**Background**

Builders of packaging, woodworking and handling machines need to know the angle of a motor shaft as soon as the power comes on, without a homing run. They ask for a hollow shaft absolute encoder that slides onto the motor's free shaft end and talks to their controller. It serves positioning axes, not fast servo loops. Failed units are exchanged, not repaired.

**Goals**

- Absolute angle within one turn, 13 bits or finer, as SSI over RS-422.
- Zero can be set at the machine without a computer, never by a chance touch, and also by wire. A fault shows on the unit.
- Grip on the shaft of 1 N m or more, without marking it.
- Starting torque of 0.03 N m at most.
- Factory cost under 80 euros at 20,000 units a year.

**Constraints**

- Motor shaft 12 mm g6, which on some machines passes right through. It may float ±0.5 mm along its axis and sit 0.2 mm off centre.
- Motor face with two M3 holes on a 63 mm circle. The unit must turn by 20 degrees or more on its fixings and take those shaft errors at any setting.
- Body of the trade's 58 mm size, connector and fixings to the motor excepted. At most 75 mm from motor face to rear, and 0.55 kg.
- Existing cables: M23 x 1, 12 pins, leaving radially.
- 10 to 30 V DC, at most 100 mA at 24 V.
- 3,000 rpm continuous, -25 to +85 °C, IP67. Motor brakes nearby leave stray magnetic fields.
- The maker has electronics assembly, machining, grinding, presses, laser cutting, welding and a test laboratory. Its suppliers offer castings, extrusions, sintered and drawn parts, mouldings, rubber, springs, optics and plating.

**Design reasoning**

## What the motor shaft does to the encoder

Three demands shape the layout. The shaft may pass through, so nothing can sit on the axis. It floats ±0.5 mm, more than an optical reading gap allows. The body must follow a 0.2 mm offset without turning: one step of 13 bits is 360/8192 = 0.044 degrees.

| Choice | Option | What settles it |
|---|---|---|
| Carrying the disc | Disc straight on the motor shaft | 0.5 mm of float closes a 0.4 mm gap |
| | Solid shaft, separate coupling | 52.5 mm body + about 25 mm coupling exceeds 75 mm; no through shaft |
| | **Hollow shaft in its own bearings** | Gap independent of the motor |
| Stopping the body | Pin in a slot | 0.05 mm play at 31.5 mm radius is 0.09 degrees, two steps |
| | **Sheet spring** | No play |
| Reading | Magnetic ring | Stray field of the brakes |
| | **Optical disc** | Unaffected |
| Cover | Milled from a block | 58 x 64 x 38 mm is 141 cm³, for a part of about 20 cm³ |
| | **Die casting** | Volume pays for the die; serves the cost aim |

## One bore for both bearings

A bearing at each end of the body would give a longer span, but would put the cover's joint between the two seats. I put two 6903 bearings in one bore of the flange, with a 3 mm spacer between their outer rings. Their 17 mm bore leaves a 2.5 mm shaft wall.

A wave spring, rated 30 N at 2 mm, pushes the front inner ring towards the rear one and removes the play. That ring slides, because the aluminium flange and stainless shaft expand differently. The rear inner ring and both outer rings are bonded.

The flange has about 50 cm³ of material. In aluminium that is 135 g; steel would add some 255 g and take the 460 g encoder past 0.55 kg.

## Holding a 0.4 mm gap

The board rests on the flange's rim, 5.3 mm behind the bearing shoulder. The disc stands on a hub against the shaft's collar. Besides the thicknesses of disc and array and the rear bearing's axial play, three close lengths set the gap: shoulder to rim, the 1.5 mm collar and the hub's 1.5 mm flange, each ±0.02 mm.

The disc has tracks of 1024, 1023 and 992 lines. The first two differ by one line per turn, which makes the angle absolute; 13 bits need eight steps per line. An infrared emitter in the flange shines through the disc onto one photodiode array.

The emitter is rated 100 mA and the array takes 0.1 W / 5 V = 20 mA. A linear regulator would draw that 120 mA from the supply too, above the limit. A step-down converter at 80% needs 0.6 W / 24 V / 0.8 = 31 mA. It sits on a second board, 8 mm above the first, with the RS-422 driver.

## Gripping without marking

Set screws would dent the shaft. Two saw cuts make four fingers on the hollow shaft's nose, and a slit ring closes them with one M2.5 screw.

At 0.5 N m the screw pulls 0.5 / (0.2 x 0.0025) = 1,000 N. I allow a third for closing the ring. The remaining 670 N acts 20 mm from the ring's hinge and the shaft 10.25 mm from it, so each half presses with 1,300 N. With friction of 0.15 the grip is 2 x 0.15 x 1,300 x 6 mm = 2.3 N m.

## A spring that bends but hardly twists

The coupling is 0.3 mm spring strip. A flat ring bends for axial float, while two lugs to the body and two legs to the motor lean for offset. Curved slots give 21 degrees of adjustment: the brief's 20 and half a degree at each end, of which a shaft 0.2 mm off centre takes 0.2 / 31.5 = 0.0063 rad, or 0.36 degrees. The slotted feet are the coupling's soft spot, and I accept that for a single stamping, but not an overload. Slots of 26 degrees would overload the feet in the last 3 degrees at each end, and the shorter ones still reach half a degree into that. Before release the feet must be strengthened until the stress at the slots' ends is shown to leave no set. The model has the feet not yet strengthened.

## Keeping water out, letting a pen in

- Lip seals run at both ends of the shaft. They and the connector's outer O-ring lie in the open, so they are low-temperature FKM, for ozone and -25 °C. Covered O-rings are NBR.
- The cover's O-ring has 1.15 mm of depth for a 1.5 mm cord, a 23% squeeze. The button's has 0.85 mm for 1 mm, 15%.
- The set button is flush, against a passing hand. Whether a fingertip can push it the full 1 mm is to be tried; if so, it must sit deeper. A pen moves it 0.75 mm to the switch and 0.25 mm with it. Its spring rises from 3.6 to 6 N (2.4 N/mm, compressed 1.5 to 2.5 mm).
- A light guide shows the status LED. The SET wire does the button's work remotely.
- The cover is staked to the flange at three points. This saves screws and their seals, and suits a unit that is exchanged whole.

## Pieces and how they are made

| Piece | Material | Process | What it asks of the shape |
|---|---|---|---|
| Flange | Aluminium 6061-T6 | Turn, mill, drill | Both bearing seats in one bore; round pocket corners |
| Housing | Zinc | Die cast, one slide; bore, ream, tap | Draft, even walls, stock on seats |
| Hollow shaft | Stainless 303 | Turn, ream, slit, grind | Seats ground in one holding |
| Clamp ring | Aluminium 7075-T6 | Turn, mill, drill | Flat screw seat |
| Disc hub | Stainless 430 | Turn | Bore and disc seat in one chucking |
| Bearing spacer | Steel 11SMnPb30 | Turn, grind | Parallel faces |
| Stator coupling | Stainless 301 | Progressive die | Bend radii of four thicknesses or more |
| Set button | Acetal | Turn | No parting line across the O-ring groove |
| Button spring | Stainless 304 | Coil | Room above solid length |
| Light guide | Polycarbonate | Mould | Gate on the hidden collar |
| Two boards | FR4 | Etch, place, reflow | Notch for the housing's key |

Aluminium would make the cover some 80 g lighter, but the mass limit leaves room for zinc, whose dies last longer.

Bought: bearings, seals, O-rings, circlips, wave spring, screws, board posts, disc and array as a pair, emitter, electronic parts, M23 receptacle and labels.

## Order of assembly

1. Bearings, spacer and bore circlip go into the flange from the front.
2. The shaft enters from the rear; wave spring, shaft circlip and front seal follow.
3. Emitter and hub are bonded; the disc is centred, then bonded.
4. The sensor board is aligned and fixed by the posts; the interface board plugs on and is screwed down. The cover's O-ring goes on.
5. The housing gets its rear seal, button, light guide and wired connector.
6. The harness is plugged in with the housing held alongside. The housing slides on, guided by its key, and is staked.
7. Clamp ring, coupling and labels finish it.

## Check against the brief

| Target | Verdict |
|---|---|
| Body 58 mm | Met: 58.0 mm, also over the coupling's lug screws; one label stands 0.1 mm beyond |
| Length 75 mm | Met: 63.8 mm from motor face to rear |
| 0.55 kg | Met: 460 g |
| 12 mm through shaft, M3 on 63 mm, M23 with 12 pins | Met: 12 mm H7 bore right through, 3.2 mm slots on 63 mm, radial M23 x 1 with 12 pins |
| Grip 1 N m, no marks | Met by calculation: 2.3 N m; slip test to follow. 1,300 N / (12 x 3.5 mm) = 31 MPa is too little to dent steel; the test must also show no scuffing |
| 20 degrees of adjustment | Met: 21 degrees, and still 20.3 with the shaft 0.2 mm off centre |
| ±0.5 mm and 0.2 mm at any setting | **Missed** at the slots' ends: for 26 degree slots, about 600 MPa estimated at mid slot, but about 1,200 MPa at the ends; the ends of the 21 degree slots are still to be worked out, and the foot may take a set there |
| Starting torque 0.03 N m | To be tested; seal drag puts it near the limit, and if it is over, the seals need lighter lips |
| 13 bits, SSI, 10 to 30 V, 100 mA | To be tested; 31 mA worked out for emitter and array, driver and other chips still to be added |
| Zero by pen and by wire, fault light | Provided; function to be tested |
| 3,000 rpm | To be tested for seal heat; lip speed is π x 0.017 x 50 = 2.7 m/s |
| -25 to +85 °C, IP67 | To be tested |
| 80 euros | Not costed; die casting, stamping, staking and standard bearings serve it |

Weak spots, open where I say so:

- Run-out, which reverses each turn, should stay under 0.1 mm. This is open: the builders must confirm it, and the coupling's fatigue stress must be worked out.
- Twist resonance is estimated at 140 Hz under bare screw heads and 200 Hz with washers, too low for a fast servo loop.
- The soft coupling sags on an upright motor, so the fitter holds a 1.8 mm feeler under the clamp ring while tightening.
- Tightening the clamp without a shaft would bend the fingers for good, so the fitting instructions must warn of it.
- With every tolerance at its worst, the optical gap could be 0.13 to 0.61 mm by estimate. The array's maker has yet to say whether it reads over that range; if not, the flange's rim must be cut lower and the sensor board set on a fitted shim, since a shim alone can only widen the gap. The model has neither.
- Nickel plated brass on zinc will show white rust where it stays wet, so this encoder is not for salt spray. Builders of wet machines are still to be asked whether the cover needs a coating.
- The chips' pin numbers must be confirmed before boards are ordered.

design.py (build123d, millimetres) builds the pieces and their assembly, and ends with product, the parts list, where each made piece names the folder of its shop programs. Its other words: bodies: what moves as one, the first standing still; joins: how the copies of a body hold; joints: a tree, each at 0 in the pose drawn; flexible: thin and springy; stops: copies that meet at the end of a range; followers: pushed along until they touch; springs: their two ends; cables: drawn only; order: each copy with the way it comes from, and how far; show: about six seconds of the product at work; stands: false if it is held, hung or bolted down; mounted: what a wall, door or bench holds; set: formed after fitting; part_of: the larger machine; yearly: how many are made in a year; spec: the ratings, loads, sizes and flows of such a product; tolerances: datums, sizes and fits that matter, by piece. Part 1 of 2:

FILE: design.py
"""Absolute rotary encoder, size 58, with a 12 mm through hollow shaft, stator coupling and radial M23 connector.

The encoder's own frame: z runs along the shaft from the flange's front face to the rear, y points at the connector.
"""
from math import cos, radians, sin, tan

from build123d import *


# Body
BODY_D, FLANGE_L, HOUSING_L = 58, 14.5, 38
LENGTH = FLANGE_L + HOUSING_L
EDGE = 0.3
ROLL = 41

# Screws: every screw and board post has a thread-locking patch
POST_SCREW, BOSS_SCREW, CLAMP_SCREW, LUG_SCREW = 2, 2.5, 2.5, 3
TAP_DRILL, CLEARANCE, THREAD_RUN_OUT = {2: 1.6, 2.5: 2.05, 3: 2.5}, 0.2, 1

# Bearing cartridge: two shielded 6903 bearings, DIN 471 and DIN 472 circlips
SHAFT_D, BEARING_D, BEARING_W, INNER_RING_D, BALL_D = 17, 30, 7, 21.2, 3.5
BOND_PLAY = 0.02  # the outer rings, the rear inner ring and the disc hub are held by retaining compound
SLIDE_PLAY = 0.01  # the front inner ring slides on a greased g5 seat, so that the spring keeps the preload
FRONT_BEARING_Z, SPACER_L, SPACER_BORE, SPACER_PLAY = 8.5, 3, 26.5, 0.08
REAR_BEARING_Z = FRONT_BEARING_Z + BEARING_W + SPACER_L
SHOULDER_Z, SHOULDER_D = REAR_BEARING_Z + BEARING_W, 27
BORE_CLIP_T, BORE_GROOVE_D, BORE_GROOVE_W = 1.2, 31.4, 1.3
SHAFT_CLIP_T, SHAFT_GROOVE_D, SHAFT_GROOVE_W = 1, 16.2, 1.1
WAVE_H, WAVE_T, WAVE_BORE = 1.8, 0.3, 17.4  # preload spring: the bearings' play and minus widths open it to its rated height
WAVE_Z = FRONT_BEARING_Z - WAVE_H
SHAFT_GROOVE_Z = WAVE_Z - SHAFT_CLIP_T
FRONT_SEAL_D, FRONT_SEAL_W = 32, 5
REAR_SEAL_D, REAR_SEAL_W = 23, 3
SEAL_SHOULDER_D = 21

# Hollow shaft and clamp
BORE = 12  # H7, for a g6 motor shaft
NOSE_Z, NOSE_D, NOSE_PLAY, SLIT_W, SLIT_L = -9.5, 14, 0.05, 0.8, 9.2
NOSE_LEAD, NOSE_LAND, NOSE_NECK_D = 0.5, 3.5, 13.6  # the ring bears on the land, and the neck behind it bends
NECK_Z = NOSE_Z + NOSE_LEAD + NOSE_LAND
COLLAR_D, COLLAR_W, HUB_SEAT_D = 19.5, 1.5, 18
CLAMP_D, CLAMP_W, CLAMP_SLIT = 27, 7.5, 1
CLAMP_LIP_D, CLAMP_FLOAT = 13.8, 0.2  # a lip behind the land keeps the slack ring on the shaft
CLAMP_SCREW_X, CLAMP_SEAT_Y, CLAMP_SEAT_W = 9.75, 4.5, 5
CLAMP_SCREW_Z = NOSE_LEAD + NOSE_LAND / 2  # from the ring's face: over the middle of the land

# Flange
SPIGOT_D, SPIGOT_L, SPIGOT_PLAY = 55, 10, 0.06
ORING_Z, ORING_BORE, CORD, ORING_GROOVE_D, ORING_GROOVE_W = 21.5, 52, 1.5, 52.7, 2
FLOOR_Z, RIM_BORE, BOARD_D = 27.5, 43, 52.5
KEY_R, KEY_ANGLE, KEYWAY_W, KEYWAY_Z = 25.5, 295, 3, 26  # takes the housing's key, which sets its angle
FLAT_Y, FLAT_L, LUG_SCREW_Z = 26.3, 6, 3
LUG_THREAD_L = 6.5
STAKE_Z, STAKE_ANGLES, STAKE_MARK = 17.5, range(18, 360, 120), (1.2, 3.8, 0.8)
STAKE_CUTTER_D, STAKE_W, STAKE_DEPTH = 16, 1.2, 0.5  # pockets under the staking marks
POST_R, POST_ANGLES, POST_L, POST_STUD_L, POST_THREAD_L = 23.5, range(30, 360, 120), 8, 6, 5.5

# Optics
HUB_Z, HUB_L, HUB_D, HUB_FLANGE_D, HUB_FLANGE_T = SHOULDER_Z + COLLAR_W, 6, 21, 26, 1.5
DISC_Z, DISC_D, DISC_T, DISC_PLAY = HUB_Z + HUB_FLANGE_T, 42, 1, 0.5  # the play lets its tracks be centred
TRACK_R, OPTICAL_GAP = 18.75, 0.4
GAP_TOLERANCE, PRELOAD_TOLERANCE = 0.02, 0.05  # plus or minus, on the faces that set the gap and the spring's height
SENSOR_W, SENSOR_H, SENSOR_LID_W, SENSOR_LID_T = 5, 0.9, 4, 0.4  # optical QFN32 with a glass lid
RIM_Z = DISC_Z + DISC_T + OPTICAL_GAP + SENSOR_H
SENSOR_BAY_R, SENSOR_BAY_D = 21, 8  # keeps the rim off the sensor and the wire pads
EMITTER_Z, EMITTER_POCKET_D, LEAD_PITCH, LEAD_L = 21.8, 5.5, 2.54, 1.5  # for a TO-46 can
TAB_R, TAB_ANGLE = 3, 45  # the can's index tab
WIRE_SLOT_R, WIRE_SLOT_W, WIRE_SLOT_Z, WIRE_PITCH = 23, 3, 19, 1.5

# Boards
BOARD_T, SENSOR_BOARD_BORE, INTERFACE_BOARD_BORE = 1.6, 23, 20
BOARD_HOLE, BOARD_NOTCH_W, WIRE_HOLE = 2.5, 4, 0.6  # the wide holes let the sensor be aligned, and the upper board follow
INTERFACE_Z = RIM_Z + BOARD_T + POST_L
INTERFACE_TOP = INTERFACE_Z + BOARD_T
STACK_X, STACK_ROWS, STACK_PITCH, STACK_BASE, STACK_PIN, STACK_PIN_L, SOCKET_H = -17, 4, 2, 2.8, 0.5, 4, 4.6
HEADER_R, HEADER_ANGLE, HEADER, PLUG = 16.5, 225, (4, 14.5, 4.25), (5.7, 12.5, 3.2)  # JST GH, 9 ways
PLUG_IN, PLUG_PITCH, PLUG_GRIP = 2.6, 1.25, 0.04
HARNESS_R, HARNESS_Z, HARNESS_WIRE = 24.5, 46.5, 0.8
SWITCH, SWITCH_H, PLUNGER_D, SWITCH_TRAVEL = (5.2, 5.2, 0.8), 1.5, 2, 0.25

# Housing
DRAFT, CORE_DRAFT, SLIDE_DRAFT, CORNER_R = 0.5, 0.8, 1.5, 1.2
CORE_D, REAR_WALL = 54.5, 2.2
SEAL_BOSS_D, SEAL_BOSS_H, SEAL_BOSS_DRAFT = 25, 7, 8  # it reaches down to keep the harness off the shaft
LEAD_IN_D, LEAD_IN_L = 56.2, 1.8  # for the O-ring
KEY_W, KEY_Z = 2.6, KEYWAY_Z + 0.5  # at its tip
BOSS_W, BOSS_Y, BOSS_SLOPE = 26, 35, 10
CONNECTOR_Z = LENGTH - BOSS_W / 2
WIRE_PORT_D, BOSS_THREAD_L = 20, 6.5
BUTTON_R, BUTTON_ANGLE, BUTTON_HOLE = 23.2, 8, 5.2
LIGHT_R, LIGHT_ANGLE, LIGHT_HOLE, LIGHT_SINK_D, LIGHT_SINK = 22.2, -43, 3.2, 5.2, 0.6
INSIDE_Z = LENGTH - REAR_WALL
BUTTON_BOSS_W, BUTTON_BOSS_H, BUTTON_LEAD_D, BUTTON_LEAD_L, REAMING = 8, 2.5, 5.8, 1, 0.5
GUIDE_COLLAR_D, GUIDE_COLLAR_T, GUIDE_PLAY, GUIDE_LIFT = 5, 1, 0.2, 1.6
LABEL_T = 0.15
RATING_LABEL, DISPOSAL_LABEL = (144, 170, 32.7, 18, 2), (147, 41, 20.5, 11, 0.5)  # start angle, arc, z, width, corner

# Set button: a plunger in a reamed hole, sealed by an O-ring and held out by a spring
BUTTON_PLAY, BUTTON_COLLAR_D, BUTTON_COLLAR_T = 0.1, 6.4, 1
BUTTON_LAND, BUTTON_CORD, BUTTON_GROOVE_D, BUTTON_GROOVE_W = 1, 1, 3.5, 1.3
PIP_D, PIP_GAP = 3.4, 0.75  # the gap takes the tolerances of boards, posts and casting
SPRING_D, SPRING_WIRE, SPRING_COILS, SPRING_FREE, SPRING_SEAT_L, SPRING_GRIP = 5, 0.5, 2.5, 5.5, 0.6, 0.04
BUTTON_Z, SPRING_Z = INSIDE_Z - BUTTON_BOSS_H, INTERFACE_TOP + SWITCH[2]
SPRING_L = BUTTON_Z - BUTTON_COLLAR_T - SPRING_Z

# Connector: M23 x 1 panel receptacle, 12 pins
SHELL_SQUARE, SHELL_PLATE, SHELL_BASE, SHELL_H, SCREW_PITCH = 25, 2.6, 7, 25.6, 19.8
THREAD_D, THREAD_ROOT_D, THREAD_Z, THREAD_L, GRIP_RING_Z = 23, 21.7, 13.3, 11, 11.8
BASE_D, SCALLOP_D, GRIP_RING_BORE, CORNER_LAND, SIDE_LAND, SEAM = 27, 5.4, 21, 3.2, 3.6, (0.3, 0.5)
SHELL_SPIGOT_D, SHELL_MOUTH_D, FACE_RING_BORE, FACE_GROOVE = 19.7, 19, 20, 1.15
INSERT_D, INSERT_H, PIN_CIRCLES, PIN_D, CUP_D, CUP_L = 17, 13, ((6.2, 9), (2.4, 3)), 1, 1.6, 3

SHEET, FOOT_Z, RING_Z, ARM_W = 0.3, -11.3, -5.5, 10
RING_D, RING_BORE, LUG_END_Z, LUG_CORNER_R = 46, 29, 5.7, 2
WINDOW_W, WINDOW_Y, WINDOW_Z = 3.2, 23.5, -2  # a window through each lug's bend eases it at the screw
FOOT_IN, FOOT_OUT, FOOT_W, FOOT_CHAMFER, NECK_R = 28.4, 34.1, 19.6, 1.8, 1
ARM_BEND_R, FOOT_BEND_R = 2, 1.2
SLOT_PCD, SLOT_W, SLOT_ARC = 63, 3.2, 21  # M3 screws on the motor's 63 mm circle; 20 degrees and room for an offset shaft

UP = (Align.CENTER, Align.CENTER, Align.MIN)
DOWN = (Align.CENTER, Align.CENTER, Align.MAX)


def section(*points):
    """Half section through the axis, from (diameter, z) corners."""
    with BuildSketch(Plane.XZ) as half:
        Polygon(*[(d / 2, z) for d, z in points], align=None)
    return half.sketch


def polar(r, angle):
    return r * cos(radians(angle)), r * sin(radians(angle))


def taper(length, angle):
    """What a diameter loses over a drafted length."""
    return 2 * length * tan(radians(angle))


def make_ring(outside, bore, height):
    with BuildPart() as ring:
        Cylinder(outside / 2, height, align=UP)
        Hole(bore / 2)
    return ring.part


def tapped_hole(d, depth):
    Hole(d / 2, depth)
    Hole(TAP_DRILL[d] / 2, depth + THREAD_RUN_OUT)


def radial_slot(r, angle, width, length):
    """Runs outward from a round end, whose centre lies at r."""
    with BuildSketch() as slot:
        SlotCenterPoint(polar(r + length / 2, angle), polar(r, angle), width)
    return slot.sketch


def stake_pockets():
    with BuildSketch() as pockets:
        with PolarLocations((SPIGOT_D + STAKE_CUTTER_D) / 2 - STAKE_DEPTH, 3, STAKE_ANGLES[0]):
            Circle(STAKE_CUTTER_D / 2)
        Circle(SPIGOT_D / 2 + EDGE, mode=Mode.INTERSECT)
    return pockets.sketch


def flange_outside():
    spigot, spigot_z = SPIGOT_D - SPIGOT_PLAY, FLANGE_L + SPIGOT_L
    return [(BODY_D - 2 * EDGE, 0), (BODY_D, EDGE), (BODY_D, FLANGE_L), (spigot, FLANGE_L), (spigot, spigot_z - 1),
            (spigot - 2 * EDGE, spigot_z), (BOARD_D, spigot_z), (BOARD_D, RIM_Z)]


def flange_bore():
    seat = BEARING_D + BOND_PLAY
    return [(FRONT_SEAL_D + 2 * EDGE, 0), (FRONT_SEAL_D, 1), (FRONT_SEAL_D, FRONT_SEAL_W), (seat + 2 * EDGE, FRONT_SEAL_W),
            (seat, FRONT_SEAL_W + EDGE), (seat, SHOULDER_Z), (SHOULDER_D, SHOULDER_Z)]


def make_flange():
    with BuildPart() as flange:
        revolve(section(*flange_outside(), (RIM_BORE, RIM_Z), (RIM_BORE, FLOOR_Z), (SHOULDER_D, FLOOR_Z), *flange_bore()[::-1]), Axis.Z)
        # grooves of the O-ring and the circlip
        with Locations((0, 0, ORING_Z - ORING_GROOVE_W / 2)):
            add(make_ring(BODY_D, ORING_GROOVE_D, ORING_GROOVE_W), mode=Mode.SUBTRACT)
        with Locations((0, 0, FRONT_BEARING_Z)):
            Cylinder(BORE_GROOVE_D / 2, BORE_GROOVE_W, align=DOWN, mode=Mode.SUBTRACT)
        # flats and screw holes for the coupling's lugs
        with PolarLocations(FLAT_Y, 2, 90):
            Box(BODY_D, BODY_D, FLAT_L, align=(Align.MIN, Align.CENTER, Align.MIN), mode=Mode.SUBTRACT)
            with Locations(Pos(0, 0, LUG_SCREW_Z) * Rot(0, 90, 0)):
                tapped_hole(LUG_SCREW, LUG_THREAD_L)
        # pockets that the housing is staked into
        with BuildSketch(Plane.XY.offset(STAKE_Z)):
            add(stake_pockets())
        extrude(amount=STAKE_W / 2, both=True, mode=Mode.SUBTRACT)
        # keyway for the housing
        extrude(Pos(0, 0, KEYWAY_Z) * radial_slot(KEY_R, KEY_ANGLE, KEYWAY_W, KEYWAY_W), RIM_Z, mode=Mode.SUBTRACT)
        # bay for the sensor, emitter pocket with a notch for the tab, and the slot for the emitter's wires
        with Locations((SENSOR_BAY_R, 0, FLOOR_Z)):
            Cylinder(SENSOR_BAY_D / 2, RIM_Z, align=UP, mode=Mode.SUBTRACT)
        with Locations((TRACK_R, 0, EMITTER_Z)):
            Cylinder(EMITTER_POCKET_D / 2, RIM_Z, align=UP, mode=Mode.SUBTRACT)
            with Locations(polar(TAB_R, TAB_ANGLE)):
                Cylinder(WIRE_SLOT_W / 2, RIM_Z, align=UP, mode=Mode.SUBTRACT)
        with BuildSketch(Plane.XY.offset(WIRE_SLOT_Z)):
            SlotCenterPoint(((TRACK_R - LEAD_PITCH / 2 + WIRE_SLOT_R) / 2, 0), (WIRE_SLOT_R, 0), WIRE_SLOT_W)
        extrude(amount=RIM_Z, mode=Mode.SUBTRACT)
        # holes for the board posts
        with Locations((0, 0, RIM_Z)), PolarLocations(POST_R, 3, POST_ANGLES[0]):
            tapped_hole(POST_SCREW, POST_THREAD_L)
    return flange.part


def housing_room(stock=0):
    """The hollow of the housing, round the boss of the rear seal, the key and the boss of the button."""
    inside, key_l = HOUSING_L - REAR_WALL, INSIDE_Z - KEY_Z
    with BuildPart() as room:
        revolve(section((0, -stock), (CORE_D + taper(stock, CORE_DRAFT), -stock), (CORE_D - taper(inside, CORE_DRAFT), inside),
                        (SEAL_BOSS_D + taper(SEAL_BOSS_H, SEAL_BOSS_DRAFT), inside), (SEAL_BOSS_D, inside - SEAL_BOSS_H),
                        (0, inside - SEAL_BOSS_H)), Axis.Z)
        for r, angle, width, height, draft in ((KEY_R, KEY_ANGLE, KEY_W, key_l, CORE_DRAFT),
                                               (BUTTON_R, BUTTON_ANGLE, BUTTON_BOSS_W, BUTTON_BOSS_H, SEAL_BOSS_DRAFT)):
            with BuildSketch(Plane.XY.offset(inside - height)):
                add(radial_slot(r, angle, width, width))
            with BuildSketch(Plane.XY.offset(inside + 1)):
                add(radial_slot(r, angle, width + taper(height + 1, draft), width))
            loft(ruled=True, mode=Mode.SUBTRACT)
        key_roots = room.edges().filter_by(GeomType.BSPLINE).filter_by(lambda edge: edge.length > key_l - 1)
        fillet([*key_roots, *room.edges().group_by(Axis.Z)[-1]], 0.4)
    return room.part


def button_core():
    cored, top = BUTTON_HOLE - REAMING, LENGTH - BUTTON_Z
    with BuildPart() as core:
        revolve(section((0, 0), (BUTTON_LEAD_D, 0), (cored, BUTTON_LEAD_L), (BUTTON_HOLE - EDGE, top - 1.5 * EDGE),
                        (BUTTON_HOLE + 2 * EDGE, top), (0, top)), Axis.Z)
    return core.part


def housing_shell(stock=0):
    """The housing as cast, its rim at z = 0, with stock on the rim and on the boss."""
    inside, port_z = HOUSING_L - REAR_WALL, CONNECTOR_Z - FLANGE_L
    with BuildPart() as shell:
        revolve(section((0, -stock), (BODY_D + taper(stock, DRAFT), -stock),
                        (BODY_D - taper(HOUSING_L, DRAFT), HOUSING_L), (0, HOUSING_L)), Axis.Z)
        # connector boss
        for down in (BOSS_W / 2, -stock):
            with BuildSketch(Plane.XZ.offset(down - BOSS_Y)), Locations((0, HOUSING_L)):
                Rectangle(BOSS_W + taper(down, BOSS_SLOPE), BOSS_W + taper(down, SLIDE_DRAFT) / 2, align=(Align.CENTER, Align.MAX))
        loft(ruled=True)
        rear, boss = shell.edges().group_by(Axis.Z)[-1], shell.edges().filter_by_position(Axis.Y, BOSS_W / 2, BOSS_Y - 1)
        fillet({*boss, *rear.filter_by_position(Axis.Y, -BODY_D, BOSS_Y - 1)}, CORNER_R)
        add(housing_room(stock), mode=Mode.SUBTRACT)
        # port for the harness
        with Locations(Pos(0, BOSS_Y + stock, port_z) * Rot(90, 0, 0)):
            Cone((WIRE_PORT_D + taper(stock, SLIDE_DRAFT)) / 2, (WIRE_PORT_D - taper(BOSS_W / 2, SLIDE_DRAFT)) / 2,
                 BOSS_W / 2 + stock, align=UP, mode=Mode.SUBTRACT)
        # cored holes of the button, with a lead-in for its O-ring, and of the light guide
        with Locations((*polar(BUTTON_R, BUTTON_ANGLE), BUTTON_Z - FLANGE_L)):
            add(button_core(), mode=Mode.SUBTRACT)
        with Locations((*polar(LIGHT_R, LIGHT_ANGLE), inside)):
            Cone((LIGHT_HOLE + taper(REAR_WALL, SLIDE_DRAFT)) / 2, LIGHT_HOLE / 2, REAR_WALL, align=UP, mode=Mode.SUBTRACT)
            with Locations((0, 0, REAR_WALL)):
                Cone(LIGHT_HOLE / 2, LIGHT_SINK_D / 2, LIGHT_SINK, align=DOWN, mode=Mode.SUBTRACT)
    return shell.part


def housing_register():
    """The bore that fits the spigot, with a lead-in for the O-ring."""
    return [(LEAD_IN_D, 0), (SPIGOT_D, LEAD_IN_L), (SPIGOT_D, SPIGOT_L + 0.5), (CORE_D - 1, SPIGOT_L + 1.25)]


def seal_seat():
    """The rear seal is pressed in from outside, onto a shoulder."""
    shoulder = HOUSING_L - REAR_SEAL_W
    return [(SEAL_SHOULDER_D, HOUSING_L - REAR_WALL - SEAL_BOSS_H), (SEAL_SHOULDER_D, shoulder), (REAR_SEAL_D, shoulder),
            (REAR_SEAL_D, HOUSING_L - 2 * EDGE), (REAR_SEAL_D + 2 * EDGE, HOUSING_L)]


def make_housing(staked=True):
    with BuildPart() as housing:
        add(housing_shell())
        for bore in (housing_register(), seal_seat()):
            revolve(section((0, bore[0][1]), *bore, (0, bore[-1][1])), Axis.Z, mode=Mode.SUBTRACT)
        # reamed hole of the button
        with Locations((*polar(BUTTON_R, BUTTON_ANGLE), HOUSING_L)):
            Hole(BUTTON_HOLE / 2, LENGTH - BUTTON_Z)
        # holes for the connector's screws
        with Locations(Pos(0, BOSS_Y, CONNECTOR_Z - FLANGE_L) * Rot(-90, 0, 0)), GridLocations(SCREW_PITCH, SCREW_PITCH, 2, 2):
            tapped_hole(BOSS_SCREW, BOSS_THREAD_L)
        if staked:
            with BuildSketch(Plane.XY.offset(STAKE_Z - FLANGE_L)):
                add(stake_pockets())
            extrude(amount=STAKE_W / 2, both=True)
            with Locations((0, 0, STAKE_Z - FLANGE_L)), PolarLocations(BODY_D / 2, 3, STAKE_ANGLES[0]):
                Box(*STAKE_MARK, mode=Mode.SUBTRACT)
    return housing.part


def shaft_outline(stock=0):
    """The shaft's outside from nose to rear end, with grinding stock on the seats."""
    nose, step_z = NOSE_D - NOSE_PLAY, NOSE_Z + CLAMP_W
    seat, hub, land = SHAFT_D - SLIDE_PLAY + stock, HUB_SEAT_D - BOND_PLAY + stock, SHAFT_D + stock
    return [(nose - NOSE_LEAD, NOSE_Z), (nose, NOSE_Z + NOSE_LEAD), (nose, step_z), (NOSE_D + 1, step_z), (seat, NOSE_Z + SLIT_L),
            (seat, SHOULDER_Z), (COLLAR_D, SHOULDER_Z), (COLLAR_D, HUB_Z), (hub, HUB_Z), (hub, HUB_Z + HUB_L),
            (land, HUB_Z + HUB_L + 1.5), (land, LENGTH - EDGE), (SHAFT_D - EDGE, LENGTH)]

def make_hollow_shaft():
    with BuildPart() as shaft:
        revolve(section(*shaft_outline(), (BORE + 0.4, LENGTH), (BORE, LENGTH - 0.2), (BORE, NOSE_Z + 0.2), (BORE + 0.4, NOSE_Z)), Axis.Z)
        # neck of the fingers, bonding seat of the rear bearing, and the circlip's groove
        with Locations((0, 0, NECK_Z)):
            add(make_ring(COLLAR_D, NOSE_NECK_D, NOSE_Z + CLAMP_W - NECK_Z), mode=Mode.SUBTRACT)
        with Locations((0, 0, REAR_BEARING_Z)):
            add(make_ring(COLLAR_D, SHAFT_D - BOND_PLAY, BEARING_W), mode=Mode.SUBTRACT)
        with Locations((0, 0, SHAFT_GROOVE_Z)):
            add(make_ring(COLLAR_D, SHAFT_GROOVE_D, SHAFT_GROOVE_W), mode=Mode.SUBTRACT)
        # two saw cuts leave four fingers
        with Locations((0, 0, NOSE_Z)), PolarLocations(0, 2, 0, 180):
            Box(COLLAR_D, SLIT_W, SLIT_L, align=UP, mode=Mode.SUBTRACT)
    return shaft.part

def clamp_bore():
    lip_z = NECK_Z - NOSE_Z + CLAMP_FLOAT
    return [(NOSE_D + 2 * EDGE, 0), (NOSE_D, EDGE), (NOSE_D, lip_z - 0.1), (CLAMP_LIP_D, lip_z),
            (CLAMP_LIP_D, CLAMP_W - EDGE), (CLAMP_LIP_D + 2 * EDGE, CLAMP_W)]


def make_clamp_ring():
    with BuildPart() as ring:
        Cylinder(CLAMP_D / 2, CLAMP_W, align=UP)
        chamfer(ring.edges().filter_by(GeomType.CIRCLE), EDGE)
        revolve(section((0, 0), *clamp_bore(), (0, CLAMP_W)), Axis.Z, mode=Mode.SUBTRACT)
        Box(CLAMP_D, CLAMP_SLIT, CLAMP_W, align=(Align.MIN, Align.CENTER, Align.MIN), mode=Mode.SUBTRACT)
        # screw across the slit, and the seat of its head
        with Locations(Pos(CLAMP_SCREW_X, 0, CLAMP_SCREW_Z) * Rot(-90, 0, 0)):
            Hole(CLAMP_SCREW / 2, CLAMP_D / 2)
            Cylinder((CLAMP_SCREW + CLEARANCE) / 2, CLAMP_D, align=UP, mode=Mode.SUBTRACT)
        with BuildSketch(Plane.XZ.offset(-CLAMP_SEAT_Y)):
            SlotCenterPoint((CLAMP_D, CLAMP_SCREW_Z), (CLAMP_SCREW_X, CLAMP_SCREW_Z), CLAMP_SEAT_W)
        extrude(amount=-CLAMP_D, mode=Mode.SUBTRACT)
    return ring.part


def hub_outside():
    return [(HUB_D - 2 * EDGE, HUB_L), (HUB_D, HUB_L - EDGE), (HUB_D, HUB_FLANGE_T), (HUB_FLANGE_D, HUB_FLANGE_T), (HUB_FLANGE_D, 0)]


def make_disc_hub():
    with BuildPart() as hub:
        revolve(section(*hub_outside(), (HUB_SEAT_D + 2 * EDGE, 0), (HUB_SEAT_D, EDGE), (HUB_SEAT_D, HUB_L)), Axis.Z)
    return hub.part


def make_bearing_spacer():
    return make_ring(BEARING_D - SPACER_PLAY, SPACER_BORE, SPACER_L)


def make_stator_coupling():
    ring_top, leg = RING_Z + SHEET, FLAT_Y + SHEET
    with BuildPart() as coupling:
        # side view of the two legs and their feet
        with BuildSketch(Plane.XZ) as side:
            Polygon((0, RING_Z), (FLAT_Y, RING_Z), (FLAT_Y, FOOT_Z), (FOOT_OUT, FOOT_Z), (FOOT_OUT, FOOT_Z + SHEET),
                    (leg, FOOT_Z + SHEET), (leg, ring_top), (0, ring_top), align=None)
            for corner, r in (((FLAT_Y, RING_Z), ARM_BEND_R), ((leg, ring_top), ARM_BEND_R + SHEET),
                              ((leg, FOOT_Z + SHEET), FOOT_BEND_R), ((FLAT_Y, FOOT_Z), FOOT_BEND_R + SHEET)):
                fillet(side.vertices().sort_by_distance(corner)[0], r)
            mirror(about=Plane.YZ)
        extrude(amount=FOOT_OUT, both=True)
        with BuildSketch(Plane.XY.offset(FOOT_Z)):
            add(coupling_plan())
        extrude(amount=-FOOT_Z, mode=Mode.INTERSECT)
        # the two lugs, bent back over the flange
        with BuildSketch(Plane.YZ) as lug:
            Polygon((RING_D / 2, RING_Z), (leg, RING_Z), (leg, LUG_END_Z), (FLAT_Y, LUG_END_Z), (FLAT_Y, ring_top),
                    (RING_D / 2, ring_top), align=None)
            for corner, r in (((FLAT_Y, ring_top), ARM_BEND_R), ((leg, RING_Z), ARM_BEND_R + SHEET)):
                fillet(lug.vertices().sort_by_distance(corner)[0], r)
            mirror(about=Plane.YZ)
        extrude(amount=ARM_W / 2, both=True)
        fillet(coupling.edges().filter_by(Axis.Y).group_by(Axis.Z)[-1], LUG_CORNER_R)
        with Locations(Pos(0, 0, LUG_SCREW_Z) * Rot(90, 0, 0)):
            Hole(SLOT_W / 2)
        # windows through the lugs' bends
        for angle in (90, 270):
            extrude(Pos(0, 0, RING_Z) * radial_slot(WINDOW_Y, angle, WINDOW_W, ARM_W), WINDOW_Z - RING_Z, mode=Mode.SUBTRACT)
        with Locations(Pos(0, 0, WINDOW_Z) * Rot(90, 0, 0)):
            Hole(WINDOW_W / 2)
    return coupling.part


def coupling_plan():
    """Ring, arms and slotted feet, seen along the shaft."""
    with BuildSketch() as plan:
        Circle(RING_D / 2)
        Rectangle(2 * FOOT_OUT, ARM_W)
        Rectangle(ARM_W, RING_D + 2)
        with PolarLocations(FOOT_IN, 2):
            Rectangle(FOOT_OUT - FOOT_IN, FOOT_W, align=(Align.MIN, Align.CENTER))
        chamfer([v for v in plan.vertices() if abs(v.X) > FOOT_OUT - 0.1], FOOT_CHAMFER)
        fillet([v for v in plan.vertices() if abs(abs(v.Y) - ARM_W / 2) < 0.1 or abs(abs(v.X) - ARM_W / 2) < 0.1 and abs(v.Y) < RING_D / 2], NECK_R)
        Circle(RING_BORE / 2, mode=Mode.SUBTRACT)
        for angle in (0, 180):
            with BuildLine(mode=Mode.PRIVATE):
                arc = CenterArc((0, 0), SLOT_PCD / 2, angle - SLOT_ARC / 2, SLOT_ARC)
            SlotArc(arc, SLOT_W, mode=Mode.SUBTRACT)
    return plan.sketch


def button_outline():
    """From its face to its collar, which bears on the housing's boss at z = 0."""
    d, top = BUTTON_HOLE - BUTTON_PLAY, LENGTH - BUTTON_Z
    return [(d - 0.4, top), (d, top - 0.2), (d, 0), (BUTTON_COLLAR_D, 0), (BUTTON_COLLAR_D, -BUTTON_COLLAR_T)]


def button_stem():
    """The seat that the spring grips, and the pip that presses the switch."""
    seat, seat_z = SPRING_D - 2 * SPRING_WIRE + SPRING_GRIP, -BUTTON_COLLAR_T - SPRING_SEAT_L
    return [(seat, -BUTTON_COLLAR_T), (seat, seat_z), (PIP_D, seat_z), (PIP_D, INTERFACE_TOP + SWITCH_H + PIP_GAP - BUTTON_Z)]


def make_set_button():
    outline = button_outline() + button_stem()
    with BuildPart() as button:
        revolve(section((0, outline[0][1]), *outline, (0, outline[-1][1])), Axis.Z)
        with Locations((0, 0, LENGTH - BUTTON_Z - BUTTON_LAND - BUTTON_GROOVE_W)):
            add(make_ring(BUTTON_HOLE, BUTTON_GROOVE_D, BUTTON_GROOVE_W), mode=Mode.SUBTRACT)
    return button.part


def make_button_spring():
    """The room that its coils take, at the fitted length."""
    return make_ring(SPRING_D, SPRING_D - 2 * SPRING_WIRE, SPRING_L)


def make_light_guide():
    """Its collar bears on the housing's inner face at z = 0; the lower end looks at the status LED."""
    d, top, tip = LIGHT_HOLE - GUIDE_PLAY, REAR_WALL - LIGHT_SINK + 0.1, INTERFACE_TOP + GUIDE_LIFT - INSIDE_Z
    with BuildPart() as guide:
        revolve(section((0, tip), (d - 0.3, tip), (d, -GUIDE_COLLAR_T), (GUIDE_COLLAR_D - 0.05, -GUIDE_COLLAR_T),
                        (GUIDE_COLLAR_D, 0), (d + taper(top, SLIDE_DRAFT), 0), (d, top), (0, top)), Axis.Z)
    return guide.part


def make_board(bore, wire_holes=()):
    with BuildPart() as board:
        with BuildSketch():
            Circle(BOARD_D / 2)
            Circle(bore / 2, mode=Mode.SUBTRACT)
            with PolarLocations(POST_R, 3, POST_ANGLES[0]):
                Circle(BOARD_HOLE / 2, mode=Mode.SUBTRACT)
            add(radial_slot(KEY_R, KEY_ANGLE, BOARD_NOTCH_W, BOARD_NOTCH_W), mode=Mode.SUBTRACT)
            for place in wire_holes:
                with Locations(place):
                    Circle(WIRE_HOLE / 2, mode=Mode.SUBTRACT)
        extrude(amount=BOARD_T)
    return board.part


def make_sensor_board():
    return make_board(SENSOR_BOARD_BORE, [(WIRE_SLOT_R, side * WIRE_PITCH / 2) for side in (1, -1)])


def make_interface_board():
    return make_board(INTERFACE_BOARD_BORE)


# Bought parts, modelled to their outer sizes

def make_inner_ring():
    with BuildPart() as ring:
        add(make_ring(INNER_RING_D, SHAFT_D, BEARING_W))
        chamfer(ring.edges().filter_by(GeomType.CIRCLE).group_by(SortBy.RADIUS)[0], EDGE)
        with Locations((0, 0, BEARING_W / 2)):
            Torus((SHAFT_D + BEARING_D) / 4, BALL_D / 2 + 0.02, mode=Mode.SUBTRACT)
    return ring.part


def make_outer_ring():
    """With its shields, and the balls as one ring"""
    with BuildPart() as ring:
        add(make_ring(BEARING_D, 25.8, BEARING_W))
        chamfer(ring.edges().filter_by(GeomType.CIRCLE).group_by(SortBy.RADIUS)[-1], EDGE)
        with Locations((0, 0, EDGE)):
            add(make_ring(26, INNER_RING_D + 0.1, BEARING_W - 2 * EDGE))
        with Locations((0, 0, BEARING_W / 2)):
            Torus((SHAFT_D + BEARING_D) / 4, BALL_D / 2)
    return ring.part


def make_circlip(outside, bore, thickness, eye_d):
    """An open ring with two eyes, which lie on a circle of eye_d; its taper is left out"""
    with BuildPart() as clip:
        with BuildSketch():
            Circle(outside / 2)
            Circle(bore / 2, mode=Mode.SUBTRACT)
            with PolarLocations(eye_d / 2, 2, -12, 48):
                Circle(1.9)
                Circle(0.85, mode=Mode.SUBTRACT)
            Rectangle(outside, 2, align=(Align.MIN, Align.CENTER), mode=Mode.SUBTRACT)
        extrude(amount=thickness)
    return clip.part


def make_wave_spring():
    swing = (WAVE_H - WAVE_T) / 2
    rims = [Edge.make_spline([Vector(*polar(d / 2, a), swing * (1 + sin(radians(3 * a)))) for a in range(5, 356, 5)])
            for d in (WAVE_BORE, INNER_RING_D - 0.4)]
    with BuildPart() as spring:
        add(Solid.extrude(Face.make_surface_from_curves(*rims), (0, 0, WAVE_T)))
    return spring.part


def make_shaft_seal(outside, width):
    """Rubber cased lip seal, open toward +z; case and lip are drawn at their free sizes."""
    case, lip = outside + 0.2, SHAFT_D - 0.3
    with BuildPart() as seal:
        revolve(section((outside - 0.4, 0), (case, 0.5), (case, width - 0.4), (outside - 0.2, width), (outside - 2, width),
                        (outside - 2.4, 1), (SHAFT_D + 2.2, 1), (SHAFT_D + 1.6, width - 0.2), (SHAFT_D + 0.2, width - 0.2),
                        (lip, width - 0.9), (SHAFT_D + 0.8, 0)), Axis.Z)
    return seal.part


def make_oring(bore, cord=CORD):
    with BuildPart() as ring:
        Torus((bore + cord) / 2, cord / 2)
    return ring.part


def make_screw(d, length, head_d, head_h, crown, key=0):
    """A screw with a hexagon socket of that key, or with a cross recess."""
    with BuildPart() as screw:
        Cylinder(head_d / 2, head_h, align=UP)
        fillet(screw.edges().sort_by(Axis.Z)[-1], crown)
        Cylinder(d / 2, length, align=DOWN)
        chamfer(screw.edges().sort_by(Axis.Z)[0], 0.12 * d)
        with BuildSketch(Plane.XY.offset(head_h)):
            if key:
                RegularPolygon(key / 2, 6, major_radius=False)
            else:
                with PolarLocations(0, 2, 0, 180):
                    Rectangle(d, d / 4)
        extrude(amount=-0.55 * head_h, mode=Mode.SUBTRACT)
    return screw.part


def make_board_post():
    with BuildPart() as post:
        with BuildSketch():
            RegularPolygon(4 / 2, 6, major_radius=False, rotation=30)
        extrude(amount=POST_L)
        Cylinder(POST_SCREW / 2, POST_STUD_L, align=DOWN)
        with Locations((0, 0, POST_L)):
            Hole(POST_SCREW / 2, POST_STUD_L)
    return post.part


def make_emitter():
    with BuildPart() as emitter:
        Cylinder(5.4 / 2, 0.3, align=UP)
        with PolarLocations(TAB_R, 1, TAB_ANGLE):
            Box(1.4, 1, 0.3, align=UP)
        Cylinder(4.7 / 2, 5.5, align=UP)
        fillet(emitter.edges().sort_by(Axis.Z)[-1], 1.5)
        with GridLocations(LEAD_PITCH, 0, 2, 1):
            Cylinder(0.45 / 2, LEAD_L, align=DOWN)
    return emitter.part


def make_optical_sensor():
    with BuildPart() as sensor:
        Box(SENSOR_W, SENSOR_W, SENSOR_H - SENSOR_LID_T, align=DOWN)
        Box(SENSOR_LID_W, SENSOR_LID_W, SENSOR_H, align=DOWN)
    return sensor.part


def make_stack_header():
    with BuildPart() as header:
        Box(2 * STACK_PITCH, STACK_ROWS * STACK_PITCH, STACK_BASE, align=UP)
        with GridLocations(STACK_PITCH, STACK_PITCH, 2, STACK_ROWS):
            Box(STACK_PIN, STACK_PIN, STACK_BASE + STACK_PIN_L, align=UP)
    return header.part


def make_stack_socket():
    with BuildPart() as socket:
        Box(2 * STACK_PITCH, STACK_ROWS * STACK_PITCH, SOCKET_H, align=DOWN)
        with Locations((0, 0, -SOCKET_H)), GridLocations(STACK_PITCH, STACK_PITCH, 2, STACK_ROWS):
            Box(STACK_PIN, STACK_PIN, STACK_PIN_L, align=UP, mode=Mode.SUBTRACT)
    return socket.part


def make_harness_header():
    with BuildPart() as header:
        Box(*HEADER)
        with Locations(((HEADER[0] + PLUG[0]) / 2 - PLUG_IN, 0)):
            Box(PLUG[0], PLUG[1] - PLUG_GRIP, PLUG[2] - PLUG_GRIP, mode=Mode.SUBTRACT)
    return header.part


def make_harness_plug():
    with BuildPart() as plug:
        Box(*PLUG)
    return plug.part


def make_switch_body():
    with BuildPart() as body:
        Box(*SWITCH, align=UP)
        with Locations((0, 0, SWITCH[2])):
            Hole((PLUNGER_D + 0.1) / 2, SWITCH[2] / 2 + SWITCH_TRAVEL)
    return body.part


def make_switch_plunger():
    with BuildPart() as plunger:
        with Locations((0, 0, SWITCH_H)):
            Cylinder(PLUNGER_D / 2, SWITCH_H - SWITCH[2] / 2, align=DOWN)
    return plunger.part


def pin_places():
    return [polar(r, 90 + 360 * k / count) for r, count in PIN_CIRCLES for k in range(count)]


def make_connector_shell():
    root, groove_a, groove_b = THREAD_ROOT_D, GRIP_RING_Z - 0.9, GRIP_RING_Z + 0.9
    with BuildPart() as shell:
        # the thread's turns are drawn as rings
        with Locations(*[(0, 0, THREAD_Z + turn + 0.5) for turn in range(THREAD_L)]):
            Torus(THREAD_D / 2 - 0.7, 0.7)
        # collar under the O-ring, and the lands that break it and the thread
        with Locations((0, 0, groove_a - 1)):
            Cylinder(THREAD_D / 2, 1, align=UP)
        for count, start, width, z in ((4, 45, CORNER_LAND, SHELL_BASE), (2, 0, SIDE_LAND, GRIP_RING_Z)):
            with Locations((0, 0, z)), PolarLocations(root / 2, count, start):
                Box(4, width, SHELL_H, align=UP, mode=Mode.SUBTRACT)
        revolve(section((0, SHELL_PLATE), (root, SHELL_PLATE), (root, groove_a), (GRIP_RING_BORE, groove_a), (GRIP_RING_BORE, groove_b),
                        (root, groove_b), (root, SHELL_H - 0.5), (root - 0.8, SHELL_H), (0, SHELL_H)), Axis.Z)
        # seam along the two side lands
        with Locations((0, 0, THREAD_Z)), PolarLocations(root / 2, 2):
            Box(*SEAM, THREAD_L + 0.5, align=UP)
        # base, scalloped round the screw heads
        with BuildSketch():
            Circle(BASE_D / 2)
            Rectangle(SHELL_SQUARE, SHELL_SQUARE, mode=Mode.INTERSECT)
            with GridLocations(SCREW_PITCH, SCREW_PITCH, 2, 2):
                Circle(SCALLOP_D / 2, mode=Mode.SUBTRACT)
        extrude(amount=SHELL_BASE)
        with BuildSketch():
            RectangleRounded(SHELL_SQUARE, SHELL_SQUARE, 1.5)
            with GridLocations(SCREW_PITCH, SCREW_PITCH, 2, 2):
                Circle((BOSS_SCREW + CLEARANCE) / 2, mode=Mode.SUBTRACT)
        extrude(amount=SHELL_PLATE)
        # spigot, face groove, bore and key
        add(make_ring(SHELL_SPIGOT_D + 4, SHELL_SPIGOT_D, FACE_GROOVE), mode=Mode.SUBTRACT)
        Cylinder(SHELL_SPIGOT_D / 2, 1, align=DOWN)
        Hole(INSERT_D / 2)
        with Locations((0, 0, SHELL_H)):
            Hole(SHELL_MOUTH_D / 2, SHELL_H - INSERT_H)
        with Locations((0, SHELL_MOUTH_D / 2, INSERT_H)):
            Box(1.5, 1.6, SHELL_H - INSERT_H - 2, align=UP)
    return shell.part


def make_connector_insert():
    with BuildPart() as insert:
        Cylinder(INSERT_D / 2, INSERT_H, align=UP)
        with Locations(*pin_places()):
            Hole(CUP_D / 2)
    return insert.part


def make_connector_pin():
    with BuildPart() as pin:
        revolve(section((0, -1), (PIN_D, -1), (PIN_D, -CUP_L), (CUP_D, -CUP_L), (CUP_D, INSERT_H), (PIN_D, INSERT_H),
                        (PIN_D, INSERT_H + 7), (0.4, INSERT_H + 7.5), (0, INSERT_H + 7.5)), Axis.Z)
    return pin.part


def make_label(start, arc, z, width, corner):
    a, b = (BODY_D - taper(edge - FLANGE_L, DRAFT) for edge in (z, z + width))
    with BuildPart() as label:
        revolve(Rot(0, 0, start) * section((a, 0), (a + 2 * LABEL_T, 0), (b + 2 * LABEL_T, width), (b, width)), Axis.Z, arc)
        fillet(label.edges().sort_by(SortBy.LENGTH)[:4], corner)
    return label.part


POSE = Pos(0, 0, BODY_D / 2) * Rot(0, ROLL, 0) * Rot(90, 0, 0)
CONNECTOR = POSE * Pos(0, BOSS_Y, CONNECTOR_Z) * Rot(-90, 0, 0)
PLUG_R, PLUG_Z = HEADER_R + (HEADER[0] + PLUG[0]) / 2 - PLUG_IN, INTERFACE_TOP + HEADER[2] / 2


def at(z, r=0, angle=0):
    """A place in the encoder's frame."""
    return POSE * Rot(0, 0, angle) * Pos(r, 0, z)


def point(x, y, z):
    return list((POSE * Pos(x, y, z)).position)


def way(x, y, z):
    return list(Vector(point(x, y, z)) - POSE.position)


if __name__ == "__main__":
    inner_ring, outer_ring, post, pin = make_inner_ring(), make_outer_ring(), make_board_post(), make_connector_pin()
    lug_screw, board_screw = make_screw(LUG_SCREW, 6, 5.6, 2.4, 1.2), make_screw(POST_SCREW, 5, 4, 1.6, 0.8)
    connector_screw = make_screw(BOSS_SCREW, 8, 4.7, 1.4, 1.2, key=1.5)
    bearing_places = FRONT_BEARING_Z, REAR_BEARING_Z
    clamp, switch = at(NOSE_Z), at(INTERFACE_TOP, BUTTON_R, BUTTON_ANGLE)
    assembly = Compound(children=[
        at(0) * make_flange(),  # Flange-1
        at(FLANGE_L) * make_housing(),  # Housing-1
        at(0) * make_hollow_shaft(),  # Hollow shaft-1
        *[at(z) * inner_ring for z in bearing_places],  # Bearing inner ring
        *[at(z) * outer_ring for z in bearing_places],  # Bearing outer ring
        at(FRONT_BEARING_Z + BEARING_W) * make_bearing_spacer(),  # Bearing spacer-1
        at(WAVE_Z) * make_wave_spring(),  # Wave spring-1
        at(SHAFT_GROOVE_Z) * make_circlip(20.4, SHAFT_GROOVE_D, SHAFT_CLIP_T, 20.2),  # Shaft circlip-1

        at(FRONT_BEARING_Z - BORE_CLIP_T) * make_circlip(BORE_GROOVE_D, 26.4, BORE_CLIP_T, 25.6),  # Bore circlip-1
        at(FRONT_SEAL_W) * Rot(180, 0, 0) * make_shaft_seal(FRONT_SEAL_D, FRONT_SEAL_W),  # Front seal-1
        at(LENGTH - REAR_SEAL_W) * make_shaft_seal(REAR_SEAL_D, REAR_SEAL_W),  # Rear seal-1
        clamp * make_clamp_ring(),  # Clamp ring-1
        clamp * Pos(CLAMP_SCREW_X, CLAMP_SEAT_Y, CLAMP_SCREW_Z) * Rot(-90, 0, 0) * make_screw(CLAMP_SCREW, 10, 4.5, 2.5, 0.25, key=2),  # Clamp screw-1
        at(HUB_Z) * make_disc_hub(),  # Disc hub-1
        at(DISC_Z) * make_ring(DISC_D, HUB_D + DISC_PLAY, DISC_T),  # Code disc-1
        at(EMITTER_Z, TRACK_R) * make_emitter(),  # Emitter-1

        at(RIM_Z) * make_sensor_board(),  # Sensor board-1
        at(RIM_Z, TRACK_R) * make_optical_sensor(),  # Optical sensor-1
        at(RIM_Z + BOARD_T, STACK_X) * make_stack_header(),  # Stack header-1
        *[at(RIM_Z + BOARD_T, POST_R, angle) * post for angle in POST_ANGLES],  # Board post
        at(INTERFACE_Z) * make_interface_board(),  # Interface board-1
        at(INTERFACE_Z, STACK_X) * make_stack_socket(),  # Stack socket-1
        at(PLUG_Z, HEADER_R, HEADER_ANGLE) * make_harness_header(),  # Harness header-1
        at(PLUG_Z, PLUG_R, HEADER_ANGLE) * make_harness_plug(),  # Harness plug-1
        switch * make_switch_body(),  # Switch body-1
        switch * make_switch_plunger(),  # Switch plunger-1
        *[at(INTERFACE_TOP, POST_R, angle) * board_screw for angle in POST_ANGLES],  # Board screw
        at(BUTTON_Z, BUTTON_R, BUTTON_ANGLE) * make_set_button(),  # Set button-1
        at(LENGTH - BUTTON_LAND - BUTTON_GROOVE_W / 2, BUTTON_R, BUTTON_ANGLE) * make_oring(BUTTON_GROOVE_D, BUTTON_CORD),  # Button O-ring-1
        at(SPRING_Z, BUTTON_R, BUTTON_ANGLE) * make_button_spring(),  # Button spring-1
        at(INSIDE_Z, LIGHT_R, LIGHT_ANGLE) * make_light_guide(),  # Light guide-1
        at(ORING_Z) * make_oring(ORING_BORE),  # Housing O-ring-1
        CONNECTOR * make_connector_shell(),  # Connector shell-1
        CONNECTOR * make_connector_insert(),  # Connector insert-1
        *[CONNECTOR * Pos(*place) * pin for place in pin_places()],  # Connector pin
        CONNECTOR * Pos(0, 0, GRIP_RING_Z) * make_oring(GRIP_RING_BORE),  # Connector O-ring-1
        CONNECTOR * Pos(0, 0, FACE_GROOVE / 2) * make_oring(FACE_RING_BORE),  # Face O-ring-1
        *[CONNECTOR * Pos(0, 0, SHELL_PLATE) * place * connector_screw for place in GridLocations(SCREW_PITCH, SCREW_PITCH, 2, 2)],  # Connector screw
        at(0) * make_stator_coupling(),  # Stator coupling-1
        *[at(LUG_SCREW_Z, FLAT_Y + SHEET, angle) * Rot(0, 90, 0) * lug_screw for angle in (90, 270)],  # Coupling screw
        at(RATING_LABEL[2]) * make_label(*RATING_LABEL),  # Rating label-1
        at(DISPOSAL_LABEL[2]) * make_label(*DISPOSAL_LABEL),  # Disposal label-1
    ])

REAR, FRONT, TOP, BOTTOM = way(0, 0, 1), way(0, 0, -1), way(0, 1, 0), way(0, -1, 0)
BUTTON, STROKE = polar(BUTTON_R, BUTTON_ANGLE), PIP_GAP + SWITCH_TRAVEL
RECEPTACLE, TACT = "M23 x 1 panel receptacle, 12 pins, IP67", "tactile switch 5.2 x 5.2 x 1.5, 1.6 N, 12 V 50 mA"
WIRE_COLOURS = "white", "brown", "green", "yellow", "grey", "pink", "blue", "red", "black"  # pins 1 to 9: 0 V, +V, clock + -, data + -, SET, DIR, status


def copies(name, count):
    return [f"{name}-{k + 1}" for k in range(count)]


def put(side, travel, *names):
    return {"put": list(names), "from": side, "travel": travel}


def harness_wire(k, colour):
    """From way k of the plug, in a bundle along the wall and through the port, to pin k + 1.

    This length lets the cover be held beside the open encoder while the plug is pushed in.
    """
    r, z = HARNESS_R + (k // 3 - 1) * HARNESS_WIRE, HARNESS_Z + (k % 3 - 1) * HARNESS_WIRE
    mouth, (x, y) = Vector(PLUG_R + PLUG[0] / 2, (k - 4) * PLUG_PITCH, PLUG_Z).rotate(Axis.Z, HEADER_ANGLE), pin_places()[k]
    return {"d": HARNESS_WIRE, "finish": colour + " plastic", "through": [
        ["stator", point(*mouth), way(*polar(1, HEADER_ANGLE), 1)],
        *[["stator", point(*polar(r, a), z), way(*polar(1, a - 90), 0)] for a in (HEADER_ANGLE - 20 + 3 * k, 170, 130, 85)],
        ["stator", point(5 + x / 4, BOARD_D / 2 + 1.5, z - 2.5), way(0, 1, -2)],
        ["stator", point(x, BOSS_Y - CUP_L, CONNECTOR_Z - y), TOP]]}


def emitter_wire(side, colour):
    """From a lead of the emitter, along the slot and past the disc, to the sensor board."""
    y = side * WIRE_PITCH / 2
    return {"d": 0.6, "finish": colour + " plastic", "through": [
        ["stator", point(TRACK_R + side * LEAD_PITCH / 2, 0, EMITTER_Z - LEAD_L), way(1, side, 0)],
        ["stator", point(WIRE_SLOT_R - 1.5, y, EMITTER_Z - LEAD_L), way(1, 0, 0)],
        ["stator", point(WIRE_SLOT_R, y, EMITTER_Z + 3), REAR],
        ["stator", point(WIRE_SLOT_R, y, RIM_Z), REAR]]}


product = {
    "name": "Hollow shaft absolute encoder",
    "yearly": 20000,
    "pieces": {
        "Flange": {"folder": "flange", "material": "aluminium 6061-T6", "finish": "bright aluminium"},
        "Housing": {"folder": "housing", "material": "zinc", "finish": "matt cast zinc", "set": True},
        "Hollow shaft": {"folder": "hollow_shaft", "material": "stainless steel 303", "finish": "stainless steel"},  # cold drawn, yield 400 MPa
        "Clamp ring": {"folder": "clamp_ring", "material": "aluminium 7075-T6", "finish": "aluminium"},
        "Disc hub": {"folder": "disc_hub", "material": "stainless steel 430", "finish": "stainless steel"},  # expands like the glass
        "Bearing spacer": {"folder": "bearing_spacer", "material": "free-cutting steel 11SMnPb30", "finish": "steel"},
        "Stator coupling": {"folder": "stator_coupling", "material": "stainless spring steel 301", "finish": "stainless steel"},
        "Set button": {"folder": "set_button", "material": "acetal (POM)", "finish": "dark grey plastic"},
        "Button spring": {"folder": "button_spring", "material": "stainless steel 304", "finish": "stainless steel"},
        "Light guide": {"folder": "light_guide", "material": "PC", "finish": "#2c332c smoked plastic"},
        "Sensor board": {"folder": "sensor_board", "material": "FR4"},
        "Interface board": {"folder": "interface_board", "material": "FR4"},
        "Bearing inner ring": {"bought": "BEARING 6903-2Z"},
        "Bearing outer ring": {"bought": "BEARING 6903-2Z"},
        "Wave spring": {"bought": "wave spring 17.4 x 20.8, free height 3, 30 N at 2", "material": "spring steel", "flexible": True},
        "Shaft circlip": {"bought": "circlip DIN 471 17 x 1", "material": "spring steel", "finish": "blackened steel", "flexible": True},
        "Bore circlip": {"bought": "circlip DIN 472 30 x 1.2", "material": "spring steel", "finish": "blackened steel", "flexible": True},
        # the rubber that lies in the open is a low-temperature FKM, which bears ozone, sun and grease
        "Front seal": {"bought": "springless shaft seal 17 x 32 x 5", "material": "rubber FKM", "finish": "black rubber"},
        "Rear seal": {"bought": "springless shaft seal 17 x 23 x 3", "material": "rubber FKM", "finish": "black rubber"},
        "Clamp screw": {"bought": "ISO4762 M2.5x10", "material": "stainless steel 316", "finish": "stainless steel"},  # A4-80; at 0.5 N m the clamp holds over 2 N m
        # disc and phased array are ordered as a pair for the track radius; the tracks are not drawn
        "Code disc": {"bought": "glass code disc 42 x 21.5 x 1, chrome nonius tracks of 1024, 1023 and 992 lines", "material": "glass", "finish": "clear"},
        "Emitter": {"bought": "infrared LED 850 nm 100 mA, isolated TO-46 can with collimating lens", "finish": "gold", "grams": 0.3},
        "Optical sensor": {"bought": "nonius phased photodiode array, iC-PN series, optical QFN32 5 x 5 with glass lid, 5 V 0.1 W", "finish": "clear", "grams": 0.1},
        "Stack header": {"bought": "surface mount pin header 2 x 4, 2 mm", "finish": "black plastic", "grams": 0.4},
        "Stack socket": {"bought": "surface mount pin socket 2 x 4, 2 mm, 4.6 high", "finish": "black plastic", "grams": 0.5},
        "Harness header": {"bought": "wire to board header, 9 ways, 1.25 mm, side entry", "finish": "white plastic", "grams": 0.2},
        "Harness plug": {"bought": "crimp plug, 9 ways, 1.25 mm", "finish": "white plastic", "grams": 0.2},
        "Switch body": {"bought": TACT, "finish": "steel", "grams": 0.12},
        "Switch plunger": {"bought": TACT, "finish": "black plastic", "grams": 0.02},
        "Board post": {"bought": "hexagon spacer M2 x 8, male and female", "material": "brass", "finish": "brass",
                       "threads": [{"male": True, "d": POST_SCREW, "pitch": 0.4, "from": [0, 0, 0], "to": [0, 0, -POST_STUD_L]},
                                   {"male": False, "d": POST_SCREW, "pitch": 0.4, "from": [0, 0, POST_L], "to": [0, 0, POST_L - POST_STUD_L]}]},
        "Board screw": {"bought": "ISO7045 M2x5"},
        "Housing O-ring": {"bought": "ORING 52x1.5", "material": "rubber NBR"},
        "Button O-ring": {"bought": "ORING 3.5x1", "material": "rubber NBR"},  # fitted with silicone grease
        "Connector shell": {"bought": RECEPTACLE, "material": "brass", "finish": "nickel",  # its thread takes the nut of the user's cable
                            "threads": [{"male": True, "d": THREAD_D, "pitch": 1, "from": [0, 0, THREAD_Z + THREAD_L], "to": [0, 0, THREAD_Z]}]},
        "Connector insert": {"bought": RECEPTACLE, "material": "PA6-GF30", "finish": "black plastic"},
        "Connector pin": {"bought": RECEPTACLE, "material": "brass", "finish": "gold"},
        "Connector O-ring": {"bought": "ORING 21x1.5", "material": "rubber FKM"},
        "Face O-ring": {"bought": "ORING 20x1.5", "material": "rubber NBR"},
        "Connector screw": {"bought": "ISO7380 M2.5x8", "material": "stainless steel 304", "finish": "stainless steel"},
        "Coupling screw": {"bought": "ISO7045 M3x6", "material": "stainless steel 304", "finish": "stainless steel"},
        "Rating label": {"bought": "self-adhesive polyester label 85 x 18", "material": "PET", "finish": "white plastic"},
        "Disposal label": {"bought": "self-adhesive polyester label 21 x 11", "material": "PET", "finish": "white plastic"},
    },
    "bodies": {
        "stator": ["Flange-1"],
        "rotor": ["Hollow shaft-1", *copies("Bearing inner ring", 2), "Wave spring-1", "Shaft circlip-1",
                  "Clamp ring-1", "Clamp screw-1", "Disc hub-1", "Code disc-1"],
        "button": ["Set button-1", "Button O-ring-1"],
        "plunger": ["Switch plunger-1"],
    },
